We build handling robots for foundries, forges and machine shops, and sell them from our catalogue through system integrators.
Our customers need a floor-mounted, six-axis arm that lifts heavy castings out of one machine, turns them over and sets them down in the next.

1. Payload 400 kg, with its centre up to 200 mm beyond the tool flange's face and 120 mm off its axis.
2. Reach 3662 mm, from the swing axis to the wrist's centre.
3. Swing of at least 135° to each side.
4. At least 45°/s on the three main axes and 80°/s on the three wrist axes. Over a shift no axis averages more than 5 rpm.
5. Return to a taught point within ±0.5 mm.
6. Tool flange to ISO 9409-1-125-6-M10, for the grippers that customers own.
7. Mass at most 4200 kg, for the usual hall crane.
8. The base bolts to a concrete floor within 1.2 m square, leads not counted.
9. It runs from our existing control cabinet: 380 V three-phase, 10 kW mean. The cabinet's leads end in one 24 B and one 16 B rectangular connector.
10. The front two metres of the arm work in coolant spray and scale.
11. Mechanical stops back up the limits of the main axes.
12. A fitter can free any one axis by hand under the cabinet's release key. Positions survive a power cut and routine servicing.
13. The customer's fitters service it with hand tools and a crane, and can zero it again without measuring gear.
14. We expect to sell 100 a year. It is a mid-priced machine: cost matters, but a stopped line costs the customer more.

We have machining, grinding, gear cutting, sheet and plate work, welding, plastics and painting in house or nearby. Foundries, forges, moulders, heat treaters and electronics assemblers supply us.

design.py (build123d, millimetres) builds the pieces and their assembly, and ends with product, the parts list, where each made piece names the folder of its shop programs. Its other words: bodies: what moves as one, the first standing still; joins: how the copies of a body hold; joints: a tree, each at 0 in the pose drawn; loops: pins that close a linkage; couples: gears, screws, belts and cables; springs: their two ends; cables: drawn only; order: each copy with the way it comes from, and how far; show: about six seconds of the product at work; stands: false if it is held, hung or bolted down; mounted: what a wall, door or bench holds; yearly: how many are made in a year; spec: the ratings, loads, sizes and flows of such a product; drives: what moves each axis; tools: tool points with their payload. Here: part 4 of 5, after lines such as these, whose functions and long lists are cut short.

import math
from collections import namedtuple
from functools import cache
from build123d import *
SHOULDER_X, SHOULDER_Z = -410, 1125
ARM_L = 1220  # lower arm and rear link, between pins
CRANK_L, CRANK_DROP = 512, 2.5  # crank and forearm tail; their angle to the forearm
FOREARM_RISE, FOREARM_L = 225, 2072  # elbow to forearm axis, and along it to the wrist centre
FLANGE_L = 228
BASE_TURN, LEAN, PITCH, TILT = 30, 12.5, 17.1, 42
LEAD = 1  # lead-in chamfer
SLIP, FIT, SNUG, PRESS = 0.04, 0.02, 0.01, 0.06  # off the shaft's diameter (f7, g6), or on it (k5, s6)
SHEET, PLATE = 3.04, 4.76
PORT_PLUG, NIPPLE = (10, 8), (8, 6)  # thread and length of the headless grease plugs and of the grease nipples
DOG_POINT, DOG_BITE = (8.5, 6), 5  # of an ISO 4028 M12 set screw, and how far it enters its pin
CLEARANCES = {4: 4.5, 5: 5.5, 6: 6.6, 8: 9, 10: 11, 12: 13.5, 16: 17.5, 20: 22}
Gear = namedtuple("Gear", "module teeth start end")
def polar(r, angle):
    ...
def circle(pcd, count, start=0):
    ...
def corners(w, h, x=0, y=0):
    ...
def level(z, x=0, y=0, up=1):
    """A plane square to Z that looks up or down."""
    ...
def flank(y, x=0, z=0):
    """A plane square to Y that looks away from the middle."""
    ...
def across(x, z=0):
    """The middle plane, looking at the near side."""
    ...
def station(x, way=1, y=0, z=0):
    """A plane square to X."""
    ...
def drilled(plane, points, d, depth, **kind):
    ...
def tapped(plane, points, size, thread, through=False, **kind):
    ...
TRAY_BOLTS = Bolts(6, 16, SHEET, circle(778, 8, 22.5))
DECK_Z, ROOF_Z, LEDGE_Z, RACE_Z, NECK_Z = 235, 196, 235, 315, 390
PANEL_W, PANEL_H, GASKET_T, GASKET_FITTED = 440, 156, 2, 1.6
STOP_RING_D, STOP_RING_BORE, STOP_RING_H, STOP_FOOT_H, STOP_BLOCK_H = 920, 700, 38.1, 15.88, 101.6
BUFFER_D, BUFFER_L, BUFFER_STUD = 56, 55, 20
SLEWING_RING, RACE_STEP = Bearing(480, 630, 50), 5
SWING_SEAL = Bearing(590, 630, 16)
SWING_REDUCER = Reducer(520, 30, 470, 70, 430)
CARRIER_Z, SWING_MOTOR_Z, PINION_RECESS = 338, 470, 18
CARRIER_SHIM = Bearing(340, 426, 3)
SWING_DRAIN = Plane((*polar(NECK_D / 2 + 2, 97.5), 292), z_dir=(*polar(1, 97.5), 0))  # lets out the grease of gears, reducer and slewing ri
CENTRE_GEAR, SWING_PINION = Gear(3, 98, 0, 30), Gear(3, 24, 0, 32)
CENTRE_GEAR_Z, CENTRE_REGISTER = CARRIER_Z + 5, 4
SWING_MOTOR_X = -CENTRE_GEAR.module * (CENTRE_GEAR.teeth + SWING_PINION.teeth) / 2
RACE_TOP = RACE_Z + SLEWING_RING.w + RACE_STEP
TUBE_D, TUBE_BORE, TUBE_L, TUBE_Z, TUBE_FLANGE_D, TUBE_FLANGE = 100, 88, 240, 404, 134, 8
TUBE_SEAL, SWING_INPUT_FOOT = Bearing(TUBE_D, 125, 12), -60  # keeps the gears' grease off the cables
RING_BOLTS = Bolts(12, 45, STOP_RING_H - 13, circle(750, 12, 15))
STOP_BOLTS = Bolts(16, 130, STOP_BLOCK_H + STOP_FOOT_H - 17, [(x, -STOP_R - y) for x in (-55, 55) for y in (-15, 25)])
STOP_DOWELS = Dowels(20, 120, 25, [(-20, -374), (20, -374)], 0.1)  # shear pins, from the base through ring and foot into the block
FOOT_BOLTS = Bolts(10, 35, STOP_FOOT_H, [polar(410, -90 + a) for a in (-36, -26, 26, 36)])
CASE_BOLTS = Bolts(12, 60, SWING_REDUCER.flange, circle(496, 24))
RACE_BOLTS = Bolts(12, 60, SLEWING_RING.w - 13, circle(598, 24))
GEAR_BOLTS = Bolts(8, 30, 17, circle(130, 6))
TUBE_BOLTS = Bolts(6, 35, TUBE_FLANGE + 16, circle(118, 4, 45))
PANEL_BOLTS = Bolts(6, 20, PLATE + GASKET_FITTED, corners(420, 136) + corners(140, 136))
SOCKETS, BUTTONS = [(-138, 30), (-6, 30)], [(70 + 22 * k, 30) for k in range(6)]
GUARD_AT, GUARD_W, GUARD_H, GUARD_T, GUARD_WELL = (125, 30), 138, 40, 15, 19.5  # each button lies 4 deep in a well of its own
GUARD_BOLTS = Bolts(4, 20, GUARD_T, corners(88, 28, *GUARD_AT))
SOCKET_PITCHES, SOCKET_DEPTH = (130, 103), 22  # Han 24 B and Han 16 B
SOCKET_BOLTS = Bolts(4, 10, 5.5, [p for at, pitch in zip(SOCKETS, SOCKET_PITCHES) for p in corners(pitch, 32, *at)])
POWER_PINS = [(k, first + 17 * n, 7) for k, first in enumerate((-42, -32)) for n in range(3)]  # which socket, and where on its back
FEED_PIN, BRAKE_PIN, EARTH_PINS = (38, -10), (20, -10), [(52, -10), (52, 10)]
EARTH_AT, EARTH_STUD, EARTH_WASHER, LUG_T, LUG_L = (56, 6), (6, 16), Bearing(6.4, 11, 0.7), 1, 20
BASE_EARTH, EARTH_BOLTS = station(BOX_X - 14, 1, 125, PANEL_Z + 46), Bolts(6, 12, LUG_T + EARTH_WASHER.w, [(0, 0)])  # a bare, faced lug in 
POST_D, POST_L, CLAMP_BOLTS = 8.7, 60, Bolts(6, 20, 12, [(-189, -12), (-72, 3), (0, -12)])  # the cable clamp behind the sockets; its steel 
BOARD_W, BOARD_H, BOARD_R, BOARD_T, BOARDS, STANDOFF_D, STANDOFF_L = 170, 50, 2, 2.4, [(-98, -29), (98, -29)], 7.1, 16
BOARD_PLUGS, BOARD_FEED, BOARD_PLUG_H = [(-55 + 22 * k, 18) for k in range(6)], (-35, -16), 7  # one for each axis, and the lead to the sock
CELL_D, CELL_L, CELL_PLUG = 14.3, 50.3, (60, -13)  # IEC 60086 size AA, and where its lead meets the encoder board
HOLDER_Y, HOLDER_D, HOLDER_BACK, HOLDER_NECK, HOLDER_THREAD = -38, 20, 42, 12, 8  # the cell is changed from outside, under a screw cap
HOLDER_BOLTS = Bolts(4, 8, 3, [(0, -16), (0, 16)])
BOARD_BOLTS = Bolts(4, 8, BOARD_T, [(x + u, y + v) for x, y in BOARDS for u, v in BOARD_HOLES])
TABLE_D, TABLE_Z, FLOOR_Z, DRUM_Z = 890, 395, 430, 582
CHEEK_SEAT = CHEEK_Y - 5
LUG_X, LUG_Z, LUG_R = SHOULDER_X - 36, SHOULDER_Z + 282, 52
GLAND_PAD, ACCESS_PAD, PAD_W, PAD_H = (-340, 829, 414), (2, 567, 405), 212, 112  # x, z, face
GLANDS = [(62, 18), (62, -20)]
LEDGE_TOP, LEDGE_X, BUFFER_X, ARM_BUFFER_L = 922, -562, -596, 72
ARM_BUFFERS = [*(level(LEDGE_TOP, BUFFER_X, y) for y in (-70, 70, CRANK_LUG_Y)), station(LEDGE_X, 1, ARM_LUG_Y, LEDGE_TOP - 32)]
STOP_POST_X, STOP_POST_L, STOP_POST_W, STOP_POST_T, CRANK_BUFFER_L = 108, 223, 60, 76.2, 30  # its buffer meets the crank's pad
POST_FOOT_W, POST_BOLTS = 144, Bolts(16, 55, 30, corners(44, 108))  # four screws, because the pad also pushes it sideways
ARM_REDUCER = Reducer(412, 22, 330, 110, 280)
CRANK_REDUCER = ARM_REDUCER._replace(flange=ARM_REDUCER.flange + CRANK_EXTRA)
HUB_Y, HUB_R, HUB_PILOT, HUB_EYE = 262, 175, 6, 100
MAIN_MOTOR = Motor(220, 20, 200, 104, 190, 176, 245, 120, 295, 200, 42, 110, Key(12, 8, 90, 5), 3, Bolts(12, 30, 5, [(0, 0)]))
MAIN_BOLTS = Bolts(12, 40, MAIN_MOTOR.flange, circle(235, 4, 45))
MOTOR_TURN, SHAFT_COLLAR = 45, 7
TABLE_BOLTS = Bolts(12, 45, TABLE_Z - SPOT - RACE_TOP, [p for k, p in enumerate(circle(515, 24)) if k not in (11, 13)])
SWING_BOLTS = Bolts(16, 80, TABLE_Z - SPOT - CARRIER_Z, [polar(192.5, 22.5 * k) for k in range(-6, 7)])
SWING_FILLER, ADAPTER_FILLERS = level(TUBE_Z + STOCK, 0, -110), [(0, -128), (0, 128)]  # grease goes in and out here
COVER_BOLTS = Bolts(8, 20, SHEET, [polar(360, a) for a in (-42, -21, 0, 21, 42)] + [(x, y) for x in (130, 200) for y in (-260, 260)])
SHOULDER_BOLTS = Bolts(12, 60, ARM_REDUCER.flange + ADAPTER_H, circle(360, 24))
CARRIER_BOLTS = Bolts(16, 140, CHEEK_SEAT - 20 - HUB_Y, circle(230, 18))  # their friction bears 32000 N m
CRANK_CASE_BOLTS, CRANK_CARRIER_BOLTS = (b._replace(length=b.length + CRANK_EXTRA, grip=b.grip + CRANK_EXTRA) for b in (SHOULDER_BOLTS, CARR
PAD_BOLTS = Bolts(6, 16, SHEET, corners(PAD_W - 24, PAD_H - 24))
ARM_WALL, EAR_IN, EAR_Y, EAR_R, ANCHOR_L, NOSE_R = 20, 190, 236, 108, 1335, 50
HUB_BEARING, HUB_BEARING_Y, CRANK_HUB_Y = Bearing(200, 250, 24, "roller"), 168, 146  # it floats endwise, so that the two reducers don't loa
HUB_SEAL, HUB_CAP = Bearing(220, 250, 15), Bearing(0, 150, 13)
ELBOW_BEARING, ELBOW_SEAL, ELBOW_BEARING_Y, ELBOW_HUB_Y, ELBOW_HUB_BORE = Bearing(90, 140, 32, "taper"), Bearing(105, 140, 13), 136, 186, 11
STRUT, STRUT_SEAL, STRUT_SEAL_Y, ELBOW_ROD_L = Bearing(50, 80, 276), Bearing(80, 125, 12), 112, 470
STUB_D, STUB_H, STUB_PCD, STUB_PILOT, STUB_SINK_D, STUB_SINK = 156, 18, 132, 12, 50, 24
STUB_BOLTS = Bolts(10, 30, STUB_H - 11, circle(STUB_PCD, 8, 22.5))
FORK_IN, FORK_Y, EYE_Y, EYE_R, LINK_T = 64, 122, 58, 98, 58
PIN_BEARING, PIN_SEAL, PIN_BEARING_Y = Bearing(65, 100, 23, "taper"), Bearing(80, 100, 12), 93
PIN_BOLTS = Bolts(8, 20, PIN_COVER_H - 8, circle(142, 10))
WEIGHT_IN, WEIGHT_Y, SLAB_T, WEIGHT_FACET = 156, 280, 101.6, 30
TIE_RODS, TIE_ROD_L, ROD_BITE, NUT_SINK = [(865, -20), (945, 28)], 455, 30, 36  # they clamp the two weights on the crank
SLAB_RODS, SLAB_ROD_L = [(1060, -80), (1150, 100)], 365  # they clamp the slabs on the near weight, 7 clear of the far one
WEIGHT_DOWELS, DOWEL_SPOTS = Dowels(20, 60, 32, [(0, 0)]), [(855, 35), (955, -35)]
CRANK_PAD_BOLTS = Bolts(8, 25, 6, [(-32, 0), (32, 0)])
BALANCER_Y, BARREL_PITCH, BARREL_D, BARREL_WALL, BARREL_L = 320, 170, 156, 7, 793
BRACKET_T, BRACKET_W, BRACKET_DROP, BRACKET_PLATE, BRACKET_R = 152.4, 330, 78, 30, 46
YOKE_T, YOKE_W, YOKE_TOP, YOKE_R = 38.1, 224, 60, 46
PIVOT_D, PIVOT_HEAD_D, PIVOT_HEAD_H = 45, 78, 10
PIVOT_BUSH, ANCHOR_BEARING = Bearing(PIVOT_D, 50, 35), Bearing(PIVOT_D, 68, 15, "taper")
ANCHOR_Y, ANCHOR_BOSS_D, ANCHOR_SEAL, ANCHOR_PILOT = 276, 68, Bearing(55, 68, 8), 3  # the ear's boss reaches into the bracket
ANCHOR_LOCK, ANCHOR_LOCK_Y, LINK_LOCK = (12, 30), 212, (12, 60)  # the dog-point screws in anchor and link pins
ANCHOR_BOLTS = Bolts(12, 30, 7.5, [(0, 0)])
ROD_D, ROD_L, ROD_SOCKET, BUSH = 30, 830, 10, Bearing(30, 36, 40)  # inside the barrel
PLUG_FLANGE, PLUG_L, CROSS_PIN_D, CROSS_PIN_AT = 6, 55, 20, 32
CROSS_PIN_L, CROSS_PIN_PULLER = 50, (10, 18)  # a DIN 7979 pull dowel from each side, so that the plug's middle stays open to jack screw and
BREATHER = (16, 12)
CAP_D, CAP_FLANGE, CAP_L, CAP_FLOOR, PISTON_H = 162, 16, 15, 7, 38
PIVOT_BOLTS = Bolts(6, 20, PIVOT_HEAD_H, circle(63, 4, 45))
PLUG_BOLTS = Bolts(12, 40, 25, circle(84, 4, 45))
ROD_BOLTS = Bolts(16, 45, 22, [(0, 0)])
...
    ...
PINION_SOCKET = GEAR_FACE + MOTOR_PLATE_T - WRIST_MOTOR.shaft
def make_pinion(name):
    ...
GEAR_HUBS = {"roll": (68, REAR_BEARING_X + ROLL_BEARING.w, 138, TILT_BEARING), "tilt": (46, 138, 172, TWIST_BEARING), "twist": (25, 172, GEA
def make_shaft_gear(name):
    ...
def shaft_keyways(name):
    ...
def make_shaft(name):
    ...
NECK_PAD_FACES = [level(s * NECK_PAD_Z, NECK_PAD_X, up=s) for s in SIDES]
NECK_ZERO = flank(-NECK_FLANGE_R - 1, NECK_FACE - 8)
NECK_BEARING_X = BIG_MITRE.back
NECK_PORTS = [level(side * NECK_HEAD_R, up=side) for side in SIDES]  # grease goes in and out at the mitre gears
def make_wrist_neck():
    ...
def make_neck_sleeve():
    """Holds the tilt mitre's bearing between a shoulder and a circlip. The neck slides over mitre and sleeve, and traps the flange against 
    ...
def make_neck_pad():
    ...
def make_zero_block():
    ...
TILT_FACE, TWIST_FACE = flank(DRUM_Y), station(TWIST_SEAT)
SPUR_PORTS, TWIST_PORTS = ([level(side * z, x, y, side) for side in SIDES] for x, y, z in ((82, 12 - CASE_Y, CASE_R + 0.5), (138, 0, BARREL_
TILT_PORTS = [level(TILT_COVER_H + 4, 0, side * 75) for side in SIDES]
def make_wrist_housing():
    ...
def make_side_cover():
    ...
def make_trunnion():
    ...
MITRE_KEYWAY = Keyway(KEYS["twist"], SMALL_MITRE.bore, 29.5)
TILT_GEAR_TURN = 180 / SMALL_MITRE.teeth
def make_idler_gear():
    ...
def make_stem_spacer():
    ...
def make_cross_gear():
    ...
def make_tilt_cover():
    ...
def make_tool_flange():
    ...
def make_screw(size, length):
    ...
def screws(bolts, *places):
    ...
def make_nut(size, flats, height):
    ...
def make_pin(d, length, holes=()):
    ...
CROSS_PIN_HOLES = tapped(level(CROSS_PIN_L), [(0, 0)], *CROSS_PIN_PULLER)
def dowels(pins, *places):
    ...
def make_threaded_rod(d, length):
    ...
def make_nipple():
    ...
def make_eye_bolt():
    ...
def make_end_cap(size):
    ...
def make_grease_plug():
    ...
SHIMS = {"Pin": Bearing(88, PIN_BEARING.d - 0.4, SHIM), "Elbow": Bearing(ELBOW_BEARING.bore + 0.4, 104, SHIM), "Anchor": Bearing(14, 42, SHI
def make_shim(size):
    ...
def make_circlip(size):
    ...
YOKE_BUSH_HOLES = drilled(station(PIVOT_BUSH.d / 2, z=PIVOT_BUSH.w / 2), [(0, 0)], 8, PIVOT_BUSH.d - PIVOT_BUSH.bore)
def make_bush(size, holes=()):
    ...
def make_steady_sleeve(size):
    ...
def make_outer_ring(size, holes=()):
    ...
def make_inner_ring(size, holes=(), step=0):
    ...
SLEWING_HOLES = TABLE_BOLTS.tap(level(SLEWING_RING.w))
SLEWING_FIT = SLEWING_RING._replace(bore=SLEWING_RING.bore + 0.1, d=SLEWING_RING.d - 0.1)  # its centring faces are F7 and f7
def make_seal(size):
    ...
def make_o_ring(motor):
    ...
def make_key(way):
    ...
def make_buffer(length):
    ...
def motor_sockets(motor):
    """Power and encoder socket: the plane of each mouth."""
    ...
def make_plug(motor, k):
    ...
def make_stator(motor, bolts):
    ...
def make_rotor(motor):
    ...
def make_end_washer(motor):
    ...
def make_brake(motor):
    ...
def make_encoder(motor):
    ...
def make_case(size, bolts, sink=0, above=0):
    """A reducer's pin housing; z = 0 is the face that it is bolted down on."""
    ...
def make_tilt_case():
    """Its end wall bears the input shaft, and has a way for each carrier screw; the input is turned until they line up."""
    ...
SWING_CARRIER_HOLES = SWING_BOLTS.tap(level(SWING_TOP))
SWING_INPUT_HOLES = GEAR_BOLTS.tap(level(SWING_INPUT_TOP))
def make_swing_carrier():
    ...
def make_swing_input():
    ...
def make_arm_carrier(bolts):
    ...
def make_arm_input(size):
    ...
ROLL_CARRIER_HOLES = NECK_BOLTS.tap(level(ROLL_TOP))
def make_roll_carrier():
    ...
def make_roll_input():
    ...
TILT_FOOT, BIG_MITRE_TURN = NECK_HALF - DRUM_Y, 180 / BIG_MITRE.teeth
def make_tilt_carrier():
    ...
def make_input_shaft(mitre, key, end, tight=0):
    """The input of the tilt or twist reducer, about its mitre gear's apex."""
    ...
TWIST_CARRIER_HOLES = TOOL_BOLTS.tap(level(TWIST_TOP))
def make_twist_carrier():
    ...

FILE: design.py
def make_mitre(size, key):
    """A straight mitre gear with its apex at the origin and a tooth on +X."""
    module, count, face, bore_d, hub, back, *_ = size
    pitch, slant = module * count / 2, math.sqrt(0.5)
    toe, cone = 1 - face * slant / pitch, pitch / slant
    rim = [((pitch + (r - cone) * slant) / (pitch - (r - cone) * slant), half / slant) for r, half in involute(Gear(module, count / slant, 0, 0), 2 * BACKLASH)]
    rim = [rim[0], rim[2], rim[3]]
    star = [polar(ratio, 360 * k / count + side * half) for k in range(count) for side, points in ((-1, rim), (1, rim[::-1])) for ratio, half in points]
    tip, root = (pitch + 1.2 * module * slant, pitch - 1.2 * module * slant), (pitch - 2 * module * slant, pitch + 2 * module * slant)
    with BuildPart() as part:
        loft([outline([(x * z, y * z) for x, y in star], level(z)) for z in (0.5 * pitch, back + 1)], ruled=True)
        lathe([(bore_d / 2, root[1] * toe), (root[0] * toe, root[1] * toe), (tip[0] * toe, tip[1] * toe), tip, root, (hub / 2, root[1]), (hub / 2, back), (bore_d / 2, back)], mode=Mode.INTERSECT)
        hub_keyway(key, bore_d, 0, back)
        drill(set_screw_holes(size))
    return part.part


def set_screw_face(size):
    return station(-size.bore / 2 - size.screw_l, -1, z=size.screw_at)


def set_screw_holes(size):
    return tapped(set_screw_face(size), [(0, 0)], size.screw, size.screw_l + 1, True)


def make_set_screw(size, length, dog=None):
    tip = [*steps((dog[0], -length, dog[1] - length)), (size / 2, dog[1] - length)] if dog else [(size / 2 - 0.7, -length), (size / 2, 0.7 - length)]
    with BuildPart() as part:
        lathe([(0, -length), *tip, (size / 2, 0), (0, 0)])
        prism(circle(0.58 * size, 6), Plane.XY, -0.4 * size, 0, Mode.SUBTRACT)
    return part.part


def make_socket(pitch):
    """A Han B bulkhead housing with its insert."""
    with BuildPart() as part:
        prism(rounded(corners(pitch + 10, 43), 4), Plane.XY, 0, SOCKET_BOLTS.grip)
        prism(rounded(corners(pitch - 10, 41), 5), Plane.XY, SOCKET_BOLTS.grip, 28)
        prism(rounded(corners(pitch - 19, 33), 3), Plane.XY, -SOCKET_DEPTH, 0)
        prism(rounded(corners(pitch - 21, 31), 3), Plane.XY, 12, 28, Mode.SUBTRACT)
        drill(drilled(level(SOCKET_BOLTS.grip), corners(pitch, 32), CLEARANCES[4], SOCKET_BOLTS.grip))
    return part.part


def make_cell_holder():
    with BuildPart() as part:
        prism(rounded(corners(26, 42), 8), Plane.XY, 0, HOLDER_BOLTS.grip)
        boss(Plane.XY, HOLDER_D, -HOLDER_BACK, HOLDER_NECK, draft=0)
        drill(drilled(level(HOLDER_NECK), [(0, 0)], CELL_D + 0.7, CELL_L) + HOLDER_BOLTS.clear(level(HOLDER_BOLTS.grip), HOLDER_BOLTS.grip))
    return part.part


def make_cell_cap():
    return turned(broken([(0, 0), *steps((HOLDER_D, 0, -HOLDER_THREAD), (HOLDER_D + 4, -HOLDER_THREAD, 4)), (0, 4)]))


def make_cell():
    return turned([(0, 0), *steps((CELL_D, 0, CELL_L - 1.2), (5.1, CELL_L - 1.2, CELL_L)), (0, CELL_L)])


def make_lug():
    with BuildPart() as part:
        extrude(belt([(0, 0, 6), (10, 0, 2.5)]), LUG_T, dir=(0, 0, 1))
        lathe([(0, 8), *steps((5.6, 8, LUG_L)), (0, LUG_L)], station(0, z=3))
        drill(drilled(level(LUG_T), [(0, 0)], 6.4, LUG_T))
    return part.part


def cable_holes(thickness, ways):
    """A rubber insert's holes for these (x, y, cable diameter)."""
    return [h for x, y, d in ways for h in drilled(level(thickness), [(x, y)], d + 0.2, thickness)]


def make_panel_clamp():
    (x, y), (u, v), t = SOCKETS[0], BOARDS[1], CLAMP_BOLTS.grip
    ways = [(x + FEED_PIN[0], y + FEED_PIN[1], FEED_D), *((SOCKETS[k][0] + a, y + b, cable_d(axis, 0)) for axis, (k, a, b) in zip(AXES, POWER_PINS)), *((-u - a, v + b, SIGNAL_D) for a, b in BOARD_PLUGS)]
    return plate(rounded(corners(204, 70, -94, 13), 6), t, cable_holes(t, ways) + CLAMP_BOLTS.clear(level(t), t))


def make_bundle_clamp():
    t = TUBE_BOLTS.grip - TUBE_FLANGE
    return turned([(0, 0), *steps((TUBE_FLANGE_D, 0, t)), (0, t)], cable_holes(t, [(*in_bundle(axis, k), cable_d(axis, k)) for axis in AXES for k in (0, 1)]) + TUBE_BOLTS.clear(level(t), t))


def make_clamp_bar():
    ways = [(LANES[axis][k], 0, cable_d(axis, k)) for axis in STAGES for k in (0, 1)]
    return plate(rounded(corners(BAR_L, BAR_W), 4), BAR_T, cable_holes(BAR_T, ways) + BAR_BOLTS.clear(level(BAR_T), BAR_T, BAR_T - BAR_BOLTS.grip))


def make_forearm_grommet():
    return plate(HARNESS_WINDOW, GROMMET_T, cable_holes(GROMMET_T, [(DROPS[axis][k], LANES[axis][k], cable_d(axis, k)) for axis in STAGES for k in (0, 1)]))


def make_button():
    with BuildPart() as part:
        lathe([(0, -18), *steps((14, -18, 0), (10, 0, 11), (6, 11, 16)), (0, 16)])
        prism(corners(6, 0.6), Plane.XY, -23, -18)
    return part.part


def make_standoff(size, d, length):
    return turned(steps((d, 0, length), (size, length, 0)))


def make_grommet(cable):
    return turned(broken(steps((26, -3, 0), (20, 0, SHEET), (30, SHEET, SHEET + 8), (cable + 0.2, SHEET + 8, -3)), LEAD))


# ================================================================ where everything stands
def on(frame, plane, z=0, turn=0):
    return frame * Location(plane) * Pos(0, 0, z) * Rot(0, 0, turn)


def point(frame, *xyz):
    return (frame * Pos(*xyz)).position


def heading(frame, *xyz):
    return point(frame, *xyz) - frame.position


BASE, CAROUSEL = Rot(0, 0, BASE_TURN), Location()
ARM = Pos(SHOULDER_X, 0, SHOULDER_Z) * Rot(0, LEAN - 90, 0)
CRANK_FRAME = Pos(SHOULDER_X, 0, SHOULDER_Z) * Rot(0, PITCH + CRANK_DROP, 0)
LINK = Pos(point(CRANK_FRAME, CRANK_L, 0, 0)) * Rot(0, LEAN - 90, 0)
FOREARM = Pos(point(ARM, ARM_L, 0, 0)) * Rot(0, PITCH, 0) * Pos(0, 0, FOREARM_RISE)
WRIST = FOREARM * Pos(-FOREARM_L, 0, 0)
HAND = WRIST * Rot(0, 180 + TILT, 0)
BALANCER_ANGLE = math.degrees(math.atan2(ANCHOR_Z - LUG_Z, ANCHOR_X - LUG_X))
BALANCERS = [Pos(LUG_X, side * BALANCER_Y, LUG_Z) * Rot(0, -BALANCER_ANGLE, 0) for side in SIDES]

STOP_TOP = DECK_Z + STOP_RING_H
STOP_BLOCK_AT = BASE * Pos(0, 0, STOP_TOP + STOP_FOOT_H)
PANEL_AT = on(BASE, PANEL_FACE, GASKET_FITTED)
HOLDER_AT = on(PANEL_AT, HOLDER_FACE)
BOARD_BACK = PANEL_AT * Rot(0, 180, 0) * Pos(0, 0, STANDOFF_L - PLATE)
EARTH_FACES = [PANEL_AT * Pos(*EARTH_AT) * Rot(0, 180, 0), on(BASE, BASE_EARTH, turn=180)]
EARTH_LUGS = [face * Pos(0, 0, EARTH_WASHER.w) for face in EARTH_FACES]
CLAMP_AT = PANEL_AT * Pos(0, 0, PLATE - POST_L - CLAMP_BOLTS.grip)
SWING_TURN = meshed(CENTRE_GEAR, 0, SWING_PINION, 180)
MAIN_MOTORS = [Pos(SWING_MOTOR_X, 0, SWING_MOTOR_Z) * Rot(0, 0, -90),
               *(on(CAROUSEL, face, size.flange + ADAPTER_TOP, 180 - side * MOTOR_TURN) for face, side, size in zip(SHOULDER_FACES, SIDES, (ARM_REDUCER, CRANK_REDUCER)))]
MAIN_ROTORS = [Pos(SWING_MOTOR_X, 0, SWING_MOTOR_Z) * Rot(0, 0, SWING_TURN), *MAIN_MOTORS[1:]]
ARM_CARRIERS = [on(ARM, flank(-CHEEK_SEAT)), on(CRANK_FRAME, flank(CHEEK_SEAT))]
GLAND_PLATES, ACCESS_COVERS = ([on(CAROUSEL, flank(side * y, x, z)) for side in SIDES] for x, z, y in (GLAND_PAD, ACCESS_PAD))
PINS = [on(LINK, across(x)) for x in (0, ARM_L)]
PIN_ENDS = [on(frame, flank(side, x, z), -1) for frame, x, z in ((CRANK_FRAME, CRANK_L, 0), (FOREARM, TAIL_X, TAIL_Z)) for side in SIDES]
ELBOW_ENDS = [on(ARM, flank(side, ARM_L), -1) for side in SIDES]
ANCHOR_ENDS = [on(ARM, flank(side, ANCHOR_L), -1) for side in SIDES]
BARREL_AXES = [on(frame, station(0, z=z)) for frame in BALANCERS for z in BARRELS]
BRACKETS = [on(frame, flank(side, BALANCER_L), -1 - BRACKET_T / 2) for frame, side in zip(BALANCERS, SIDES)]
SHAFT_AXIS = on(FOREARM, ALONG)
WRIST_MOTORS = {name: on(FOREARM, station(GEAR_FACE + MOTOR_PLATE_T, 1, *MOTOR_SPOTS[name]), turn=turn) for name, turn in (("roll", -90), ("tilt", 180), ("twist", 0))}
PINIONS = {name: on(FOREARM, station(0, 1, *MOTOR_SPOTS[name]), turn=meshed(gear, 0, pinion, angle)) for name, (gear, pinion, angle) in STAGES.items()}
ROLL_SEAT = on(FOREARM, station(NOSE_X, -1))
TILT_GEAR_AT = on(WRIST, ACROSS, turn=TILT_GEAR_TURN)
CROSS_TURN = meshed(TILT_GEAR, TILT_GEAR_TURN, CROSS_GEAR, 180 - TILT)
CROSS_GEAR_AT = on(WRIST, across(*polar(CROSS_X, 180 - TILT)), turn=CROSS_TURN)
TILT_INPUT_AT = on(WRIST, flank(1), -1, BIG_MITRE_TURN)
TWIST_INPUT_AT = on(HAND, station(CROSS_X), turn=180 + 180 / SMALL_MITRE.teeth - (CROSS_TURN - 180 + TILT))
TOOL = on(HAND, station(FLANGE_L - TOOL_H))
FLIP = Rot(180, 0, 0)
TILT_COVER_AT = on(HAND, TILT_FACE, TILT_REDUCER.flange)
STAND_AT, STOP_POST_AT = on(CAROUSEL, STAND_FACE), on(CAROUSEL, STOP_POST_FACE)
BARS = [on(STAND_AT, STAND_BAR), on(ARM, HUB_BAR), on(FOREARM, ELBOW_BAR)]
PORTS = [on(frame, face, -1) for frame, faces in ((BASE, [SWING_DRAIN]), (FOREARM, [GEAR_ROOM_DRAIN, *ROLL_PORTS]), (WRIST, NECK_PORTS), (HAND, SPUR_PORTS + TWIST_PORTS), (TILT_COVER_AT, TILT_PORTS)) for face in faces]
ZERO_BLOCKS = [on(FOREARM, NOSE_ZERO), on(WRIST, NECK_ZERO)]
YOKES = [on(frame, ACROSS, -YOKE_T / 2) for frame in BALANCERS]
NIPPLES = [on(CRANK_FRAME, HUB_NIPPLE), *(on(FOREARM, face) for face in ELBOW_NIPPLES), *(on(frame, BRACKET_NIPPLE) for frame in BRACKETS), *(on(frame, YOKE_NIPPLE) for frame in YOKES)]

if __name__ == "__main__":
    def each(shape, places):
        return [place * shape for place in places]

    def lifted(places, z):
        return [place * Pos(0, 0, z) for place in places]

    def key_on(name):
        return each(make_key(shaft_keyways(name)[0]), [SHAFT_AXIS * Pos(0, 0, at) for at in KEY_STATIONS[name]])

    wrist_motors = list(WRIST_MOTORS.values())
    swing_shaft_end, wrist_shaft_ends = MAIN_ROTORS[0] * Pos(0, 0, -MAIN_MOTOR.shaft) * FLIP, [place * FLIP for place in lifted(PINIONS.values(), PINION_SOCKET)]
    hub_seat = on(ARM, flank(HUB_BEARING_Y))
    elbow_seats, pin_seats = lifted(ELBOW_ENDS, ELBOW_BEARING_Y), [end * FLIP for end in lifted(PIN_ENDS, PIN_BEARING_Y + PIN_BEARING.w)]
    pivot_seats = [on(frame, ACROSS, -PIVOT_BUSH.w / 2) for frame in BALANCERS]
    anchor_seats = [seat for end in ANCHOR_ENDS for seat in (end * Pos(0, 0, CONES_Y[0] + ANCHOR_BEARING.w) * FLIP, end * Pos(0, 0, CONES_Y[1] - ANCHOR_BEARING.w))]
    roll_seats = [SHAFT_AXIS * Pos(0, 0, x) for x in (REAR_BEARING_X, MID_BEARING_X)]
    tilt_seat = SHAFT_AXIS * Pos(0, 0, GEAR_HUBS["roll"][2] - TILT_BEARING.w)
    twist_seats = [SHAFT_AXIS * Pos(0, 0, x) for x in (GEAR_HUBS["tilt"][2] - TWIST_BEARING.w, GEAR_FACE)]
    neck_seat, support_seat = on(WRIST, station(NECK_BEARING_X)), on(WRIST, flank(-SUPPORT_Y))
    cross_seats = lifted([TILT_GEAR_AT, CROSS_GEAR_AT], CHEEK_GAP)
    big_mitres, small_mitres = [on(WRIST, ALONG), TILT_INPUT_AT], [on(WRIST, ALONG), TILT_GEAR_AT, CROSS_GEAR_AT, TWIST_INPUT_AT]
    slabs = [on(CRANK_FRAME, ACROSS, WEIGHT_IN - n * SLAB_T) for n in (1, 2, 3)]
    steady_seats = {name: [SHAFT_AXIS * Pos(0, 0, x) for x in stations] for name, (_, stations) in STEADIES.items()}
    assembly = Compound(children=[
        BASE * make_base(),  # Base-1
        on(BASE, TRAY_FACE) * make_base_tray(),  # Base tray-1
        *screws(TRAY_BOLTS, on(BASE, TRAY_FACE, SHEET)),  # Tray screw
        BASE * Pos(0, 0, DECK_Z) * make_stop_ring(),  # Stop ring-1
        *screws(RING_BOLTS, BASE * Pos(0, 0, DECK_Z + RING_BOLTS.grip)),  # Ring screw
        BASE * Pos(0, 0, STOP_TOP) * make_stop_foot(),  # Stop foot-1
        *screws(FOOT_BOLTS, BASE * Pos(0, 0, STOP_TOP + FOOT_BOLTS.grip)),  # Foot screw
        STOP_BLOCK_AT * make_stop_block(),  # Stop block-1
        *screws(STOP_BOLTS, BASE * Pos(0, 0, STOP_TOP + STOP_BOLTS.grip)),  # Stop screw
        *dowels(STOP_DOWELS, BASE * Pos(0, 0, DECK_Z)),  # Stop dowel
        *each(make_buffer(BUFFER_L), [on(STOP_BLOCK_AT, face) for face in STOP_BUFFERS]),  # Swing buffer
        *each(make_buffer(ARM_BUFFER_L), [on(CAROUSEL, face) for face in ARM_BUFFERS]),  # Arm buffer

        *each(make_buffer(BUFFER_L), [on(ARM, face) for face in LINK_BUFFERS]),  # Link buffer
        STOP_POST_AT * Location(POST_SOLE).inverse() * make_stop_post(),  # Stop post-1
        *screws(POST_BOLTS, STOP_POST_AT * Pos(0, 0, POST_BOLTS.grip)),  # Post screw
        STOP_POST_AT * Pos(0, 0, STOP_POST_L) * make_buffer(CRANK_BUFFER_L),  # Crank buffer-1
        BASE * Pos(0, 0, LEDGE_Z) * make_case(SWING_REDUCER, CASE_BOLTS, above=80),  # Swing reducer case-1
        Pos(0, 0, LEDGE_Z) * make_swing_carrier(),  # Swing reducer carrier-1
        Pos(0, 0, LEDGE_Z) * make_swing_input(),  # Swing reducer input-1
        Pos(0, 0, CARRIER_Z - CARRIER_SHIM.w) * make_carrier_shim(),  # Carrier shim-1
        Pos(0, 0, LEDGE_Z + SWING_INPUT_FOOT + TUBE_SEAL.w) * FLIP * make_seal(TUBE_SEAL),  # Tube seal-1
        *screws(CASE_BOLTS, BASE * Pos(0, 0, LEDGE_Z + CASE_BOLTS.grip)),  # Case screw
        Pos(0, 0, CENTRE_GEAR_Z) * make_centre_gear(),  # Centre gear-1
        *screws(GEAR_BOLTS, Pos(0, 0, CENTRE_GEAR_Z + CENTRE_REGISTER + GEAR_BOLTS.grip)),  # Gear screw
        BASE * Pos(0, 0, RACE_Z) * make_outer_ring(SLEWING_FIT, RACE_BOLTS.clear(level(SLEWING_RING.w), SLEWING_RING.w, 13)),  # Slewing outer ring-1
        Pos(0, 0, RACE_TOP - SLEWING_RING.w) * make_inner_ring(SLEWING_FIT, SLEWING_HOLES, RACE_STEP),  # Slewing inner ring-1
        *screws(RACE_BOLTS, BASE * Pos(0, 0, RACE_Z + RACE_BOLTS.grip)),  # Race screw
        Pos(0, 0, NECK_Z - 1 - SWING_SEAL.w) * make_seal(SWING_SEAL),  # Swing seal-1
        PANEL_AT * make_connector_plate(),  # Connector plate-1
        on(BASE, PANEL_FACE) * make_panel_gasket(),  # Panel gasket-1
        *screws(PANEL_BOLTS, PANEL_AT * Pos(0, 0, PLATE)),  # Panel screw
        PANEL_AT * Pos(*SOCKETS[0], PLATE) * make_socket(SOCKET_PITCHES[0]),  # Power socket-1
        PANEL_AT * Pos(*SOCKETS[1], PLATE) * make_socket(SOCKET_PITCHES[1]),  # Signal socket-1
        *screws(SOCKET_BOLTS, PANEL_AT * Pos(0, 0, PLATE + SOCKET_BOLTS.grip)),  # Socket screw
        HOLDER_AT * make_cell_holder(),  # Cell holder-1
        *screws(HOLDER_BOLTS, HOLDER_AT * Pos(0, 0, HOLDER_BOLTS.grip)),  # Holder screw
        HOLDER_AT * Pos(0, 0, HOLDER_NECK - CELL_L) * make_cell(),  # Cell-1
        HOLDER_AT * Pos(0, 0, HOLDER_NECK) * make_cell_cap(),  # Cell cap-1
        *each(make_button(), [PANEL_AT * Pos(x, y) for x, y in BUTTONS]),  # Brake button
        *each(make_nut(10, 16, 5), [PANEL_AT * Pos(x, y, PLATE) for x, y in BUTTONS]),  # Button nut
        PANEL_AT * Pos(0, 0, PLATE) * make_button_guard(),  # Button guard-1
        *screws(GUARD_BOLTS, PANEL_AT * Pos(0, 0, PLATE + GUARD_T)),  # Guard screw
        EARTH_FACES[0] * Pos(0, 0, -PLATE) * make_pin(*EARTH_STUD),  # Earth stud-1
        *each(make_shim(EARTH_WASHER), EARTH_FACES),  # Earth washer
        *each(make_lug(), EARTH_LUGS),  # Earth lug
        EARTH_LUGS[0] * Pos(0, 0, LUG_T) * make_nut(EARTH_STUD[0], 10, 5.2),  # Earth nut-1
        *screws(EARTH_BOLTS, EARTH_LUGS[1] * Pos(0, 0, LUG_T)),  # Earth screw
        *each(make_standoff(CLAMP_BOLTS.size, POST_D, POST_L), [place * FLIP for place in CLAMP_BOLTS.at(PANEL_AT * Pos(0, 0, PLATE))]),  # Clamp post
        CLAMP_AT * make_panel_clamp(),  # Panel clamp-1
        *each(make_screw(CLAMP_BOLTS.size, CLAMP_BOLTS.length), [place * FLIP for place in CLAMP_BOLTS.at(CLAMP_AT)]),  # Clamp screw
        *each(make_standoff(BOARD_BOLTS.size, STANDOFF_D, STANDOFF_L), BOARD_BOLTS.at(BOARD_BACK * Pos(0, 0, -STANDOFF_L))),  # Standoff
        BOARD_BACK * Pos(*BOARDS[0]) * make_brake_board(),  # Brake board-1
        BOARD_BACK * Pos(*BOARDS[1]) * make_encoder_board(),  # Encoder board-1
        *screws(BOARD_BOLTS, BOARD_BACK * Pos(0, 0, BOARD_T)),  # Board screw
        CAROUSEL * make_carousel(),  # Carousel-1
        STAND_AT * make_cable_stand(),  # Cable stand-1
        *screws(STAND_BOLTS, STAND_AT * Pos(0, 0, PLATE)),  # Stand screw
        *each(make_clamp_bar(), BARS),  # Clamp bar
        *screws(BAR_BOLTS, *lifted(BARS, BAR_BOLTS.grip)),  # Bar screw
        *screws(TABLE_BOLTS, Pos(0, 0, RACE_TOP + TABLE_BOLTS.grip)),  # Table screw
        *screws(SWING_BOLTS, Pos(0, 0, CARRIER_Z + SWING_BOLTS.grip)),  # Swing screw
        Pos(0, 0, TUBE_Z) * make_cable_tube(),  # Cable tube-1
        Pos(0, 0, TUBE_Z + TUBE_FLANGE) * make_bundle_clamp(),  # Bundle clamp-1
        *screws(TUBE_BOLTS, Pos(0, 0, TUBE_Z + TUBE_BOLTS.grip)),  # Tube screw
        Pos(0, 0, FLOOR_Z) * make_turntable_cover(),  # Turntable cover-1
        *screws(COVER_BOLTS, Pos(0, 0, FLOOR_Z + SHEET)),  # Cover screw
        *each(make_cable_plate(), GLAND_PLATES),  # Cable plate
        *each(make_access_cover(), ACCESS_COVERS),  # Access cover
        *screws(PAD_BOLTS, *lifted(GLAND_PLATES + ACCESS_COVERS, SHEET)),  # Plate screw
        *each(make_grommet(14), [place * Pos(*GLANDS[side > 0]) for place, side in zip(GLAND_PLATES, SIDES)]),  # Power grommet
        *each(make_grommet(8), [place * Pos(*GLANDS[side < 0]) for place, side in zip(GLAND_PLATES, SIDES)]),  # Encoder grommet
        *each(make_stator(MAIN_MOTOR, MAIN_BOLTS), MAIN_MOTORS),  # Main stator
        *each(make_rotor(MAIN_MOTOR), MAIN_ROTORS),  # Main rotor
        *each(make_brake(MAIN_MOTOR), MAIN_MOTORS),  # Main brake
        *each(make_encoder(MAIN_MOTOR), MAIN_MOTORS),  # Main encoder
        *each(make_o_ring(MAIN_MOTOR), lifted(MAIN_MOTORS, 0.4 * MAIN_MOTOR.cord)),  # Main O-ring
        *each(make_plug(MAIN_MOTOR, 0), [on(place, motor_sockets(MAIN_MOTOR)[0]) for place in MAIN_MOTORS]),  # Main power plug
        *each(make_plug(MAIN_MOTOR, 1), [on(place, motor_sockets(MAIN_MOTOR)[1]) for place in MAIN_MOTORS]),  # Main encoder plug
        *screws(MAIN_BOLTS, *lifted(MAIN_MOTORS, MAIN_BOLTS.grip)),  # Main motor screw
        MAIN_ROTORS[0] * Pos(0, 0, -MAIN_MOTOR.shaft - PINION_RECESS) * make_swing_pinion(),  # Swing pinion-1
        swing_shaft_end * make_end_washer(MAIN_MOTOR),  # Main end washer-1
        *screws(MAIN_MOTOR.end, swing_shaft_end * Pos(0, 0, MAIN_MOTOR.end.grip)),  # Main end screw
        on(CAROUSEL, SHOULDER_FACES[0]) * make_case(ARM_REDUCER, SHOULDER_BOLTS),  # Shoulder reducer case-1
        ARM_CARRIERS[0] * make_arm_carrier(CARRIER_BOLTS),  # Shoulder reducer carrier-1
        on(CAROUSEL, SHOULDER_FACES[0], turn=180 + MOTOR_TURN) * make_arm_input(ARM_REDUCER),  # Shoulder reducer input-1
        on(CAROUSEL, SHOULDER_FACES[1]) * make_case(CRANK_REDUCER, CRANK_CASE_BOLTS),  # Crank reducer case-1
        ARM_CARRIERS[1] * make_arm_carrier(CRANK_CARRIER_BOLTS),  # Crank reducer carrier-1
        on(CAROUSEL, SHOULDER_FACES[1], turn=180 - MOTOR_TURN) * make_arm_input(CRANK_REDUCER),  # Crank reducer input-1
        *screws(CARRIER_BOLTS, on(ARM, flank(-HUB_Y), CARRIER_BOLTS.grip)),  # Carrier screw
        *screws(CRANK_CARRIER_BOLTS, on(CRANK_FRAME, flank(HUB_Y), CRANK_CARRIER_BOLTS.grip)),  # Crank carrier screw
        *each(make_motor_adapter(), lifted(MAIN_MOTORS[1:], -ADAPTER_TOP)),  # Motor adapter
        *screws(SHOULDER_BOLTS, on(CAROUSEL, SHOULDER_FACES[0], SHOULDER_BOLTS.grip)),  # Shoulder screw
        *screws(CRANK_CASE_BOLTS, on(CAROUSEL, SHOULDER_FACES[1], CRANK_CASE_BOLTS.grip)),  # Crank case screw
        ARM * make_lower_arm(),  # Lower arm-1
        hub_seat * make_inner_ring(HUB_BEARING),  # Hub bearing inner-1
        hub_seat * make_outer_ring(HUB_BEARING),  # Hub bearing outer-1
        on(ARM, flank(CRANK_HUB_Y + 1 + HUB_SEAL.w)) * FLIP * make_seal(HUB_SEAL),  # Hub seal-1
        on(ARM, flank(SPIGOT_Y - 2 - HUB_CAP.w)) * make_end_cap(HUB_CAP),  # Hub end cap-1
        on(ARM, CROTCH) * make_crotch_liner(),  # Crotch grommet-1
        CRANK_FRAME * make_crank(),  # Crank-1
        on(CRANK_FRAME, CRANK_PAD_FACE) * make_crank_pad(),  # Crank pad-1
        *screws(CRANK_PAD_BOLTS, on(CRANK_FRAME, CRANK_PAD_FACE, CRANK_PAD_BOLTS.grip)),  # Crank pad screw
        CRANK_FRAME * make_near_weight(),  # Near weight-1
        CRANK_FRAME * make_far_weight(),  # Far weight-1
        *dowels(WEIGHT_DOWELS, *(on(CRANK_FRAME, flank(side * WEIGHT_IN, x, z)) for side in SIDES for x, z in DOWEL_SPOTS)),  # Weight dowel
        *each(make_weight_slab(), slabs[::2]),  # Weight slab
        *each(make_eye_bolt(), [on(place, SLAB_EYE) for place in slabs[::2]]),  # Eye bolt
        slabs[1] * make_middle_slab(),  # Middle slab-1
        *each(make_threaded_rod(20, TIE_ROD_L), [on(CRANK_FRAME, flank(TIE_ROD_L - WEIGHT_IN - ROD_BITE, x, z)) for x, z in TIE_RODS]),  # Tie rod
        *each(make_threaded_rod(20, SLAB_ROD_L), [on(CRANK_FRAME, flank(SLAB_ROD_L - WEIGHT_IN - ROD_BITE, x, z)) for x, z in SLAB_RODS]),  # Slab rod
        *each(make_nut(20, 30, 18), [on(CRANK_FRAME, flank(y, x, z)) for y, rods in ((WEIGHT_Y - NUT_SINK, TIE_RODS), (3 * SLAB_T - WEIGHT_IN, SLAB_RODS)) for x, z in rods]),  # Tie nut
        LINK * make_rear_link(),  # Rear link-1
        *each(make_link_pin(), PINS),  # Link pin
        *each(make_set_screw(*LINK_LOCK, DOG_POINT), [on(pin, flank(DOG_BITE - PIN_BEARING.bore / 2 - LINK_LOCK[1])) for pin in PINS]),  # Link set screw
        *each(make_pin_spacer(), lifted(PIN_ENDS, EYE_Y)),  # Pin spacer
        *each(make_seal(PIN_SEAL), [end * FLIP for end in lifted(PIN_ENDS, PIN_BEARING_Y - 10)]),  # Pin seal
        *each(make_inner_ring(PIN_BEARING), pin_seats),  # Pin bearing inner
        *each(make_outer_ring(PIN_BEARING), pin_seats),  # Pin bearing outer
        *each(make_shim(SHIMS["Pin"]), lifted(PIN_ENDS, PIN_BEARING_Y + PIN_BEARING.w)),  # Pin shim
        *each(make_pin_cover(), lifted(PIN_ENDS, FORK_Y)),  # Pin cover
        *screws(PIN_BOLTS, *lifted(PIN_ENDS, FORK_Y + PIN_BOLTS.grip)),  # Pin cover screw
        *each(make_elbow_stub(), lifted(ELBOW_ENDS, EAR_Y - STUB_H)),  # Elbow stub
        *each(make_shim(SHIMS["Elbow"]), lifted(elbow_seats, ELBOW_BEARING.w)),  # Elbow shim
        *screws(STUB_BOLTS, *lifted(ELBOW_ENDS, EAR_Y - STUB_H + STUB_BOLTS.grip)),  # Stub screw
        *each(make_inner_ring(ELBOW_BEARING), elbow_seats),  # Elbow bearing inner
        *each(make_outer_ring(ELBOW_BEARING), elbow_seats),  # Elbow bearing outer
        *each(make_seal(ELBOW_SEAL), lifted(ELBOW_ENDS, ELBOW_HUB_Y - 2 - ELBOW_SEAL.w)),  # Elbow seal
        *each(make_seal(STRUT_SEAL), [end * FLIP for end in lifted(ELBOW_ENDS, STRUT_SEAL_Y + STRUT_SEAL.w)]),  # Strut seal
        ELBOW_ENDS[0] * make_elbow_strut(),  # Elbow strut-1
        ELBOW_ENDS[0] * Pos(0, 0, ELBOW_ROD_L / 2) * make_threaded_rod(20, ELBOW_ROD_L),  # Elbow rod-1
        *each(make_nut(20, 30, 18), lifted(ELBOW_ENDS, EAR_Y - STUB_SINK)),  # Tie nut
        *each(make_yoke(), YOKES),  # Yoke
        *each(make_bush(PIVOT_BUSH, YOKE_BUSH_HOLES), pivot_seats),  # Yoke bush
        *each(make_pivot_pin(), [on(CAROUSEL, face) for face in LUG_FACES]),  # Pivot pin
        *screws(PIVOT_BOLTS, *(on(CAROUSEL, face, PIVOT_HEAD_H) for face in LUG_FACES)),  # Pivot screw
        *each(make_rod(), lifted(BARREL_AXES, YOKE_TOP - ROD_SOCKET)),  # Rod
        *screws(ROD_BOLTS, *(place * FLIP for place in lifted(BARREL_AXES, YOKE_TOP - ROD_SOCKET - ROD_BOLTS.grip))),  # Rod screw
        *each(make_piston(), lifted(BARREL_AXES, PISTON_X)),  # Piston
        *screws(PISTON_BOLTS, *lifted(BARREL_AXES, PISTON_X + ROD_SOCKET + PISTON_BOLTS.grip)),  # Piston screw
        *each(make_spring("outer"), lifted(BARREL_AXES, BARREL_FOOT + CAP_L)),  # Outer spring
        *each(make_spring("inner"), lifted(BARREL_AXES, BARREL_FOOT + CAP_L)),  # Inner spring
        *each(make_spring_guide(), lifted(BARREL_AXES, BARREL_FOOT + CAP_FLOOR)),  # Spring guide
        *each(make_barrel(), lifted(BARREL_AXES, BARREL_FOOT)),  # Barrel
        *each(make_barrel_cap(), lifted(BARREL_AXES, BARREL_FOOT)),  # Barrel cap
        *each(make_bush(BUSH), lifted(BARREL_AXES, BARREL_FOOT + GLAND_END)),  # Rod bush
        *each(make_barrel_plug(), lifted(BARREL_AXES, BARREL_TOP)),  # Barrel plug
        *screws(PLUG_BOLTS, *(place * FLIP for place in lifted(BARREL_AXES, BALANCER_L - BRACKET_DROP - PLUG_BOLTS.grip))),  # Plug screw
        *each(make_pin(CROSS_PIN_D, CROSS_PIN_L, CROSS_PIN_HOLES), [on(axis, station(side * BARREL_D / 2, side, z=BARREL_TOP - CROSS_PIN_AT), -CROSS_PIN_L) for side in SIDES for axis in BARREL_AXES]),  # Cross pin
        *each(make_bracket(), BRACKETS),  # Bracket
        *each(make_set_screw(*BREATHER), lifted(BARREL_AXES, BALANCER_L - BRACKET_DROP + BRACKET_PLATE)),  # Breather
        *each(make_inner_ring(ANCHOR_BEARING), anchor_seats),  # Anchor bearing inner
        *each(make_outer_ring(ANCHOR_BEARING), anchor_seats),  # Anchor bearing outer
        *each(make_seal(ANCHOR_SEAL), lifted(anchor_seats, ANCHOR_BEARING.w + 1)),  # Anchor seal
        *each(make_anchor_pin(), lifted(ANCHOR_ENDS, ANCHOR_Y)),  # Anchor pin
        *each(make_shim(SHIMS["Anchor"]), lifted(ANCHOR_ENDS, ANCHOR_Y + ANCHOR_END)),  # Anchor shim
        *each(make_anchor_cap(), lifted(ANCHOR_ENDS, CONES_Y[1])),  # Anchor cap
        *screws(ANCHOR_BOLTS, *lifted(ANCHOR_ENDS, CONES_Y[1] + ANCHOR_HEAD)),  # Anchor screw
        *each(make_set_screw(*ANCHOR_LOCK, DOG_POINT), [on(ARM, station(ANCHOR_L + PIVOT_D / 2 - DOG_BITE + ANCHOR_LOCK[1], y=side * ANCHOR_LOCK_Y)) for side in SIDES]),  # Anchor set screw
        FOREARM * make_elbow_housing(),  # Elbow housing-1
        FOREARM * Pos(0, 0, GROMMET_Z) * make_forearm_grommet(),  # Forearm grommet-1
        *each(make_grease_plug(), [*(on(FOREARM, face) for face in GREASE_PLUGS), on(CAROUSEL, SWING_FILLER), *(place * Pos(x, y) for place in MAIN_MOTORS[1:] for x, y in ADAPTER_FILLERS)]),  # Grease plug
        *each(make_set_screw(*PORT_PLUG), PORTS),  # Port plug
        *each(make_nipple(), NIPPLES),  # Grease nipple
        FOREARM * make_forearm_cone(),  # Forearm cone-1
        *screws(ROOT_BOLTS, on(FOREARM, station(ROOT_X - ROOT_T, -1))),  # Root screw
        FOREARM * make_forearm_tube(),  # Forearm tube-1
        *screws(JOINT_BOLTS, on(FOREARM, station(JOINT_X - JOINT_T, -1))),  # Joint screw
        on(FOREARM, station(GEAR_FACE)) * make_motor_plate(),  # Motor plate-1
        *screws(CASE_LID_BOLTS, on(FOREARM, station(GEAR_FACE), CASE_LID_BOLTS.grip)),  # Motor plate screw
        *dowels(CASE_LID_DOWELS, on(FOREARM, station(GEAR_FACE))),  # Motor plate dowel
        *each(make_stator(WRIST_MOTOR, WRIST_BOLTS), wrist_motors),  # Wrist stator
        *each(make_rotor(WRIST_MOTOR), lifted(PINIONS.values(), GEAR_FACE + MOTOR_PLATE_T)),  # Wrist rotor
        *each(make_brake(WRIST_MOTOR), wrist_motors),  # Wrist brake
        *each(make_encoder(WRIST_MOTOR), wrist_motors),  # Wrist encoder
        *each(make_o_ring(WRIST_MOTOR), lifted(wrist_motors, 0.4 * WRIST_MOTOR.cord)),  # Wrist O-ring
        *each(make_plug(WRIST_MOTOR, 0), [on(place, motor_sockets(WRIST_MOTOR)[0]) for place in wrist_motors]),  # Wrist power plug
        *each(make_plug(WRIST_MOTOR, 1), [on(place, motor_sockets(WRIST_MOTOR)[1]) for place in wrist_motors]),  # Wrist encoder plug
        *screws(WRIST_BOLTS, *lifted(wrist_motors, WRIST_BOLTS.grip)),  # Wrist motor screw
        PINIONS["roll"] * make_pinion("roll"),  # Roll pinion-1
        PINIONS["tilt"] * make_pinion("tilt"),  # Tilt pinion-1
        PINIONS["twist"] * make_pinion("twist"),  # Twist pinion-1
        *each(make_end_washer(WRIST_MOTOR), wrist_shaft_ends),  # Wrist end washer
        *screws(WRIST_MOTOR.end, *lifted(wrist_shaft_ends, WRIST_MOTOR.end.grip)),  # Wrist end screw
        SHAFT_AXIS * make_shaft_gear("roll"),  # Roll wheel-1
        SHAFT_AXIS * make_shaft_gear("tilt"),  # Tilt wheel-1
        SHAFT_AXIS * make_shaft_gear("twist"),  # Twist wheel-1
        SHAFT_AXIS * make_shaft("roll"),  # Roll shaft-1
        SHAFT_AXIS * make_shaft("tilt"),  # Tilt shaft-1
        SHAFT_AXIS * make_shaft("twist"),  # Twist shaft-1
        *key_on("roll"),  # Roll key
        *key_on("tilt"),  # Tilt key
        *key_on("twist"),  # Twist key
        *each(make_key(MITRE_KEYWAY), lifted([TILT_GEAR_AT, CROSS_GEAR_AT], MITRE_KEYWAY.at)),  # Twist key
        *each(make_inner_ring(STEADIES["tilt"][0]), steady_seats["tilt"]),  # Tilt steady bearing inner
        *each(make_outer_ring(STEADIES["tilt"][0]), steady_seats["tilt"]),  # Tilt steady bearing outer
        *each(make_steady_sleeve(STEADIES["tilt"][0]), steady_seats["tilt"]),  # Tilt steady sleeve
        *each(make_inner_ring(STEADIES["twist"][0]), steady_seats["twist"]),  # Twist steady bearing inner
        *each(make_outer_ring(STEADIES["twist"][0]), steady_seats["twist"]),  # Twist steady bearing outer
        *each(make_steady_sleeve(STEADIES["twist"][0]), steady_seats["twist"]),  # Twist steady sleeve
        SHAFT_AXIS * Pos(0, 0, SHAFTS["tilt"][2]) * make_bush(NEEDLE_BEARING),  # Needle bearing-1

        on(WRIST, station(SMALL_MITRE.back)) * make_bush(THRUST_BEARING),  # Thrust bearing-1
        SHAFT_AXIS * Pos(0, 0, GEAR_ROOM_SEAL_X + GEAR_ROOM_SEAL.w) * FLIP * make_seal(GEAR_ROOM_SEAL),  # Gear room seal-1
        *each(make_inner_ring(ROLL_BEARING), roll_seats),  # Roll bearing inner
        *each(make_outer_ring(ROLL_BEARING), roll_seats),  # Roll bearing outer
        tilt_seat * make_inner_ring(TILT_BEARING),  # Tilt bearing inner-1
        tilt_seat * make_outer_ring(TILT_BEARING),  # Tilt bearing outer-1
        *each(make_inner_ring(TWIST_BEARING), twist_seats),  # Twist bearing inner
        *each(make_outer_ring(TWIST_BEARING), twist_seats),  # Twist bearing outer
        ROLL_SEAT * make_case(ROLL_REDUCER, ROLL_BOLTS, 9),  # Roll reducer case-1
        ROLL_SEAT * make_roll_carrier(),  # Roll reducer carrier-1
        ROLL_SEAT * make_roll_input(),  # Roll reducer input-1
        SHAFT_AXIS * Pos(0, 0, NOSE_WEB_X + 1) * make_seal(ROLL_SEAL),  # Roll seal-1
        *screws(ROLL_BOLTS, ROLL_SEAT * Pos(0, 0, ROLL_BOLTS.grip)),  # Roll screw
        WRIST * make_wrist_neck(),  # Wrist neck-1
        *screws(NECK_BOLTS, on(WRIST, station(NECK_FACE, -1), NECK_BOLTS.grip)),  # Neck screw
        *each(make_neck_pad(), [on(WRIST, face) for face in NECK_PAD_FACES]),  # Neck pad
        *screws(NECK_PAD_BOLTS, *(on(WRIST, face, NECK_PAD_BOLTS.grip) for face in NECK_PAD_FACES)),  # Neck pad screw
        *each(make_zero_block(), ZERO_BLOCKS),  # Zero block
        *screws(ZERO_BOLTS, *lifted(ZERO_BLOCKS, ZERO_BOLTS.grip)),  # Zero block screw
        neck_seat * make_inner_ring(NECK_BEARING),  # Neck bearing inner-1
        neck_seat * make_outer_ring(NECK_BEARING),  # Neck bearing outer-1
        on(WRIST, ALONG) * make_neck_sleeve(),  # Neck sleeve-1
        neck_seat * Pos(0, 0, -CIRCLIP.w) * make_circlip(CIRCLIP),  # Neck circlip-1
        *each(make_mitre(BIG_MITRE, KEYS["tilt"]), big_mitres),  # Big mitre
        on(big_mitres[0], set_screw_face(BIG_MITRE)) * make_set_screw(BIG_MITRE.screw, BIG_MITRE.screw_l),  # Big set screw-1
        *each(make_mitre(SMALL_MITRE, KEYS["twist"]), small_mitres),  # Small mitre
        *each(make_set_screw(SMALL_MITRE.screw, SMALL_MITRE.screw_l), [on(place, set_screw_face(SMALL_MITRE)) for place in small_mitres]),  # Small set screw
        *each(make_stem_spacer(), lifted([TILT_GEAR_AT, CROSS_GEAR_AT], SMALL_MITRE.back)),  # Stem spacer
        on(WRIST, ACROSS) * make_trunnion(),  # Trunnion-1
        *screws(TRUNNION_BOLTS, on(WRIST, flank(-NECK_HALF), TRUNNION_BOLTS.grip)),  # Trunnion screw
        on(WRIST, flank(-TRUNNION_SEAL_Y), TRUNNION_SEAL.w) * FLIP * make_seal(TRUNNION_SEAL),  # Trunnion seal-1
        support_seat * make_inner_ring(SUPPORT_BEARING),  # Support bearing inner-1
        support_seat * make_outer_ring(SUPPORT_BEARING),  # Support bearing outer-1
        *each(make_inner_ring(CROSS_BEARING), cross_seats),  # Stem bearing inner
        *each(make_outer_ring(CROSS_BEARING), cross_seats),  # Stem bearing outer
        TILT_GEAR_AT * make_idler_gear(),  # Idler gear-1
        CROSS_GEAR_AT * make_cross_gear(),  # Cross gear-1
        HAND * make_wrist_housing(),  # Wrist housing-1
        on(HAND, flank(-CASE_Y)) * make_side_cover(),  # Side cover-1
        *screws(SIDE_BOLTS, on(HAND, flank(-CASE_Y), PLATE)),  # Side screw
        on(HAND, TILT_FACE) * make_tilt_case(),  # Tilt reducer case-1
        on(WRIST, TILT_FACE) * make_tilt_carrier(),  # Tilt reducer carrier-1
        TILT_INPUT_AT * make_input_shaft(BIG_MITRE, KEYS["tilt"], DRUM_Y + TILT_REDUCER.flange, 4 * SNUG),  # Tilt reducer input-1
        *screws(PIVOT_CARRIER_BOLTS, on(WRIST, flank(NECK_HALF), PIVOT_CARRIER_BOLTS.grip)),  # Tilt carrier screw
        TILT_COVER_AT * make_tilt_cover(),  # Tilt cover-1
        *screws(TILT_BOLTS, on(HAND, TILT_FACE, TILT_BOLTS.grip)),  # Tilt screw
        on(HAND, TWIST_FACE) * make_case(TWIST_REDUCER, TWIST_BOLTS, 7),  # Twist reducer case-1
        on(HAND, TWIST_FACE) * make_twist_carrier(),  # Twist reducer carrier-1
        TWIST_INPUT_AT * make_input_shaft(SMALL_MITRE, KEYS["twist"], TWIST_SEAT + 4 - CROSS_X),  # Twist reducer input-1
        *screws(TWIST_BOLTS, on(HAND, TWIST_FACE, TWIST_BOLTS.grip)),  # Twist screw
        TOOL * make_tool_flange(),  # Tool flange-1
        *screws(TOOL_BOLTS, TOOL * Pos(0, 0, TOOL_BOLTS.grip)),  # Tool screw
        *dowels(TOOL_DOWEL, TOOL),  # Tool dowel
    ])


# ================================================================ the product
YELLOW, BLACK, GREY, AMBER = "#f7ac0c paint", "#26222a paint", "dark grey paint", "#e8a81c plastic"
IRON, S235, S355, C45, CRMO = "ductile iron", "mild steel S235", "structural steel S355", "steel C45", "alloy steel 42CrMo4"
MADE = [
    (IRON, YELLOW, "Base, Carousel, Lower arm, Crank, Rear link, Elbow housing, Forearm cone, Forearm tube, Wrist neck, Wrist housing"),
    ("cast steel", YELLOW, "Near weight, Far weight"),
    (S235, YELLOW, "Weight slab, Middle slab, Connector plate, Cable plate, Access cover, Side cover"),
    (S235, GREY, "Turntable cover, Cable stand"),
    (S235, "steel", "Carrier shim"),
    (S355, YELLOW, "Stop ring, Stop foot, Stop block, Stop post, Yoke, Bracket, Barrel, Barrel cap, Barrel plug, Motor plate, Motor adapter"),
    (S355, "zinc steel", "Cable tube"),
    (C45, YELLOW, "Pin cover, Tilt cover, Anchor cap"),
    (C45, "steel", "Pin spacer, Stem spacer, Neck sleeve, Roll shaft, Tilt shaft, Twist shaft"),
    (CRMO, YELLOW, "Elbow stub, Pivot pin"),
    (CRMO, "steel", "Link pin, Anchor pin, Trunnion"),
    (CRMO, "blackened steel", "Tool flange"),
    (C45, "blackened steel", "Crank pad"),
    (CRMO, "steel", "Centre gear, Swing pinion, Roll pinion, Tilt pinion, Twist pinion, Roll wheel, Tilt wheel, Twist wheel, Idler gear, Cross gear"),
    ("hardened shaft steel", "chrome", "Rod"),
    ("cast iron", "cast iron", "Piston"),
    ("spring steel", "blackened steel", "Outer spring, Inner spring"),
    ("rubber EPDM", "black rubber", "Panel gasket"),
    ("acetal (POM)", "black plastic", "Neck pad, Button guard, Spring guide"),
    ("FR4", "green", "Brake board, Encoder board"),
    (C45, "steel", "Elbow strut"),
    (C45, "blackened steel", "Zero block"),
    ("galvanised steel DX51D", "zinc steel", "Base tray"),
]
# All screws are class 12.9 and the threaded rods 8.8; they and the nuts are set with a compound that locks and seals the thread.
# The gear rooms are filled with grease, and their flat joints are closed with flange sealant.
PAINTED_SCREWS = {"Cover screw": COVER_BOLTS, "Plate screw": PAD_BOLTS, "Shoulder screw": SHOULDER_BOLTS, "Pin cover screw": PIN_BOLTS, "Pivot screw": PIVOT_BOLTS, "Root screw": ROOT_BOLTS,
                  "Joint screw": JOINT_BOLTS, "Side screw": SIDE_BOLTS, "Tilt screw": TILT_BOLTS, "Anchor screw": ANCHOR_BOLTS, "Crank case screw": CRANK_CASE_BOLTS}
SCREWS = {**PAINTED_SCREWS, "Ring screw": RING_BOLTS, "Foot screw": FOOT_BOLTS, "Stop screw": STOP_BOLTS, "Case screw": CASE_BOLTS, "Gear screw": GEAR_BOLTS, "Race screw": RACE_BOLTS, "Panel screw": PANEL_BOLTS,
          "Socket screw": SOCKET_BOLTS, "Board screw": BOARD_BOLTS, "Clamp screw": CLAMP_BOLTS, "Table screw": TABLE_BOLTS, "Swing screw": SWING_BOLTS, "Tube screw": TUBE_BOLTS, "Main motor screw": MAIN_BOLTS,
          "Carrier screw": CARRIER_BOLTS, "Crank pad screw": CRANK_PAD_BOLTS, "Stub screw": STUB_BOLTS, "Rod screw": ROD_BOLTS, "Piston screw": PISTON_BOLTS, "Plug screw": PLUG_BOLTS,
          "Motor plate screw": CASE_LID_BOLTS, "Wrist motor screw": WRIST_BOLTS, "Roll screw": ROLL_BOLTS, "Neck screw": NECK_BOLTS, "Neck pad screw": NECK_PAD_BOLTS, "Trunnion screw": TRUNNION_BOLTS,
          "Tilt carrier screw": PIVOT_CARRIER_BOLTS, "Twist screw": TWIST_BOLTS, "Tool screw": TOOL_BOLTS, "Main end screw": MAIN_MOTOR.end, "Wrist end screw": WRIST_MOTOR.end,
          "Guard screw": GUARD_BOLTS, "Earth screw": EARTH_BOLTS, "Stand screw": STAND_BOLTS, "Bar screw": BAR_BOLTS, "Post screw": POST_BOLTS, "Crank carrier screw": CRANK_CARRIER_BOLTS,
          "Zero block screw": ZERO_BOLTS, "Tray screw": TRAY_BOLTS, "Holder screw": HOLDER_BOLTS}
BEARINGS = {"Hub": ("cylindrical roller bearing NU1840, 250 kN static", HUB_BEARING, 2700), "Elbow": ("taper roller bearing 32018", ELBOW_BEARING, 1750), "Pin": ("taper roller bearing 32013", PIN_BEARING, 630),
            "Anchor": ("taper roller bearing 32909", ANCHOR_BEARING, 180), "Roll": ("ball bearing 6011-2RS", ROLL_BEARING, 390),
            "Tilt": ("ball bearing 6007-2RS", TILT_BEARING, 160), "Twist": ("ball bearing 6203-2RS", TWIST_BEARING, 65), "Neck": ("ball bearing 6207-2RS", NECK_BEARING, 290),
            "Support": ("ball bearing 61818-2RS", SUPPORT_BEARING, 280), "Stem": ("double-row angular contact bearing 3205-2RS", CROSS_BEARING, 180),
            "Tilt steady": ("ball bearing 6707-2RS", STEADIES["tilt"][0], 15), "Twist steady": ("ball bearing 6703-2RS", STEADIES["twist"][0], 4)}
RATIOS = {"swing": 52, "shoulder": 236, "crank": 270, "roll": 102, "tilt": 102, "twist": 141}  # with the carrier as output
REDUCERS = {"Swing": ("hollow cycloidal reducer, size 500, 4900 N m", (39, 120, 9), SWING_CARRIER_HOLES, SWING_INPUT_HOLES),
            "Shoulder": ("cycloidal reducer, size 550, 5390 N m", (32, 48, 3), [], []), "Crank": ("cycloidal reducer, size 700, 7000 N m", (42, 56.5, 3.5), [], []),
            "Roll": ("hollow cycloidal reducer, size 160, 1600 N m", (8, 8, 1), ROLL_CARRIER_HOLES, []), "Tilt": ("cycloidal reducer, size 160, 1600 N m", (8.5, 8.5, 1), [], []),
            "Twist": ("cycloidal reducer, size 42, 412 N m", (2.4, 3.65, 0.25), TWIST_CARRIER_HOLES, [])}
MOTORS = {"Main": (MAIN_MOTOR, "AC servo motor 380 V 7.5 kW, 48 N m, 119 at peak, to 3000 rpm, with thermal protector, 24 V brake of 72 N m and absolute encoder", (30, 12, 8, 1.5)),
          "Wrist": (WRIST_MOTOR, "AC servo motor 380 V 4.5 kW, 14.3 N m, 43 at peak, 3000 rpm, with thermal protector, 24 V brake of 20 N m and absolute encoder", (9.5, 3.2, 2, 0.5))}
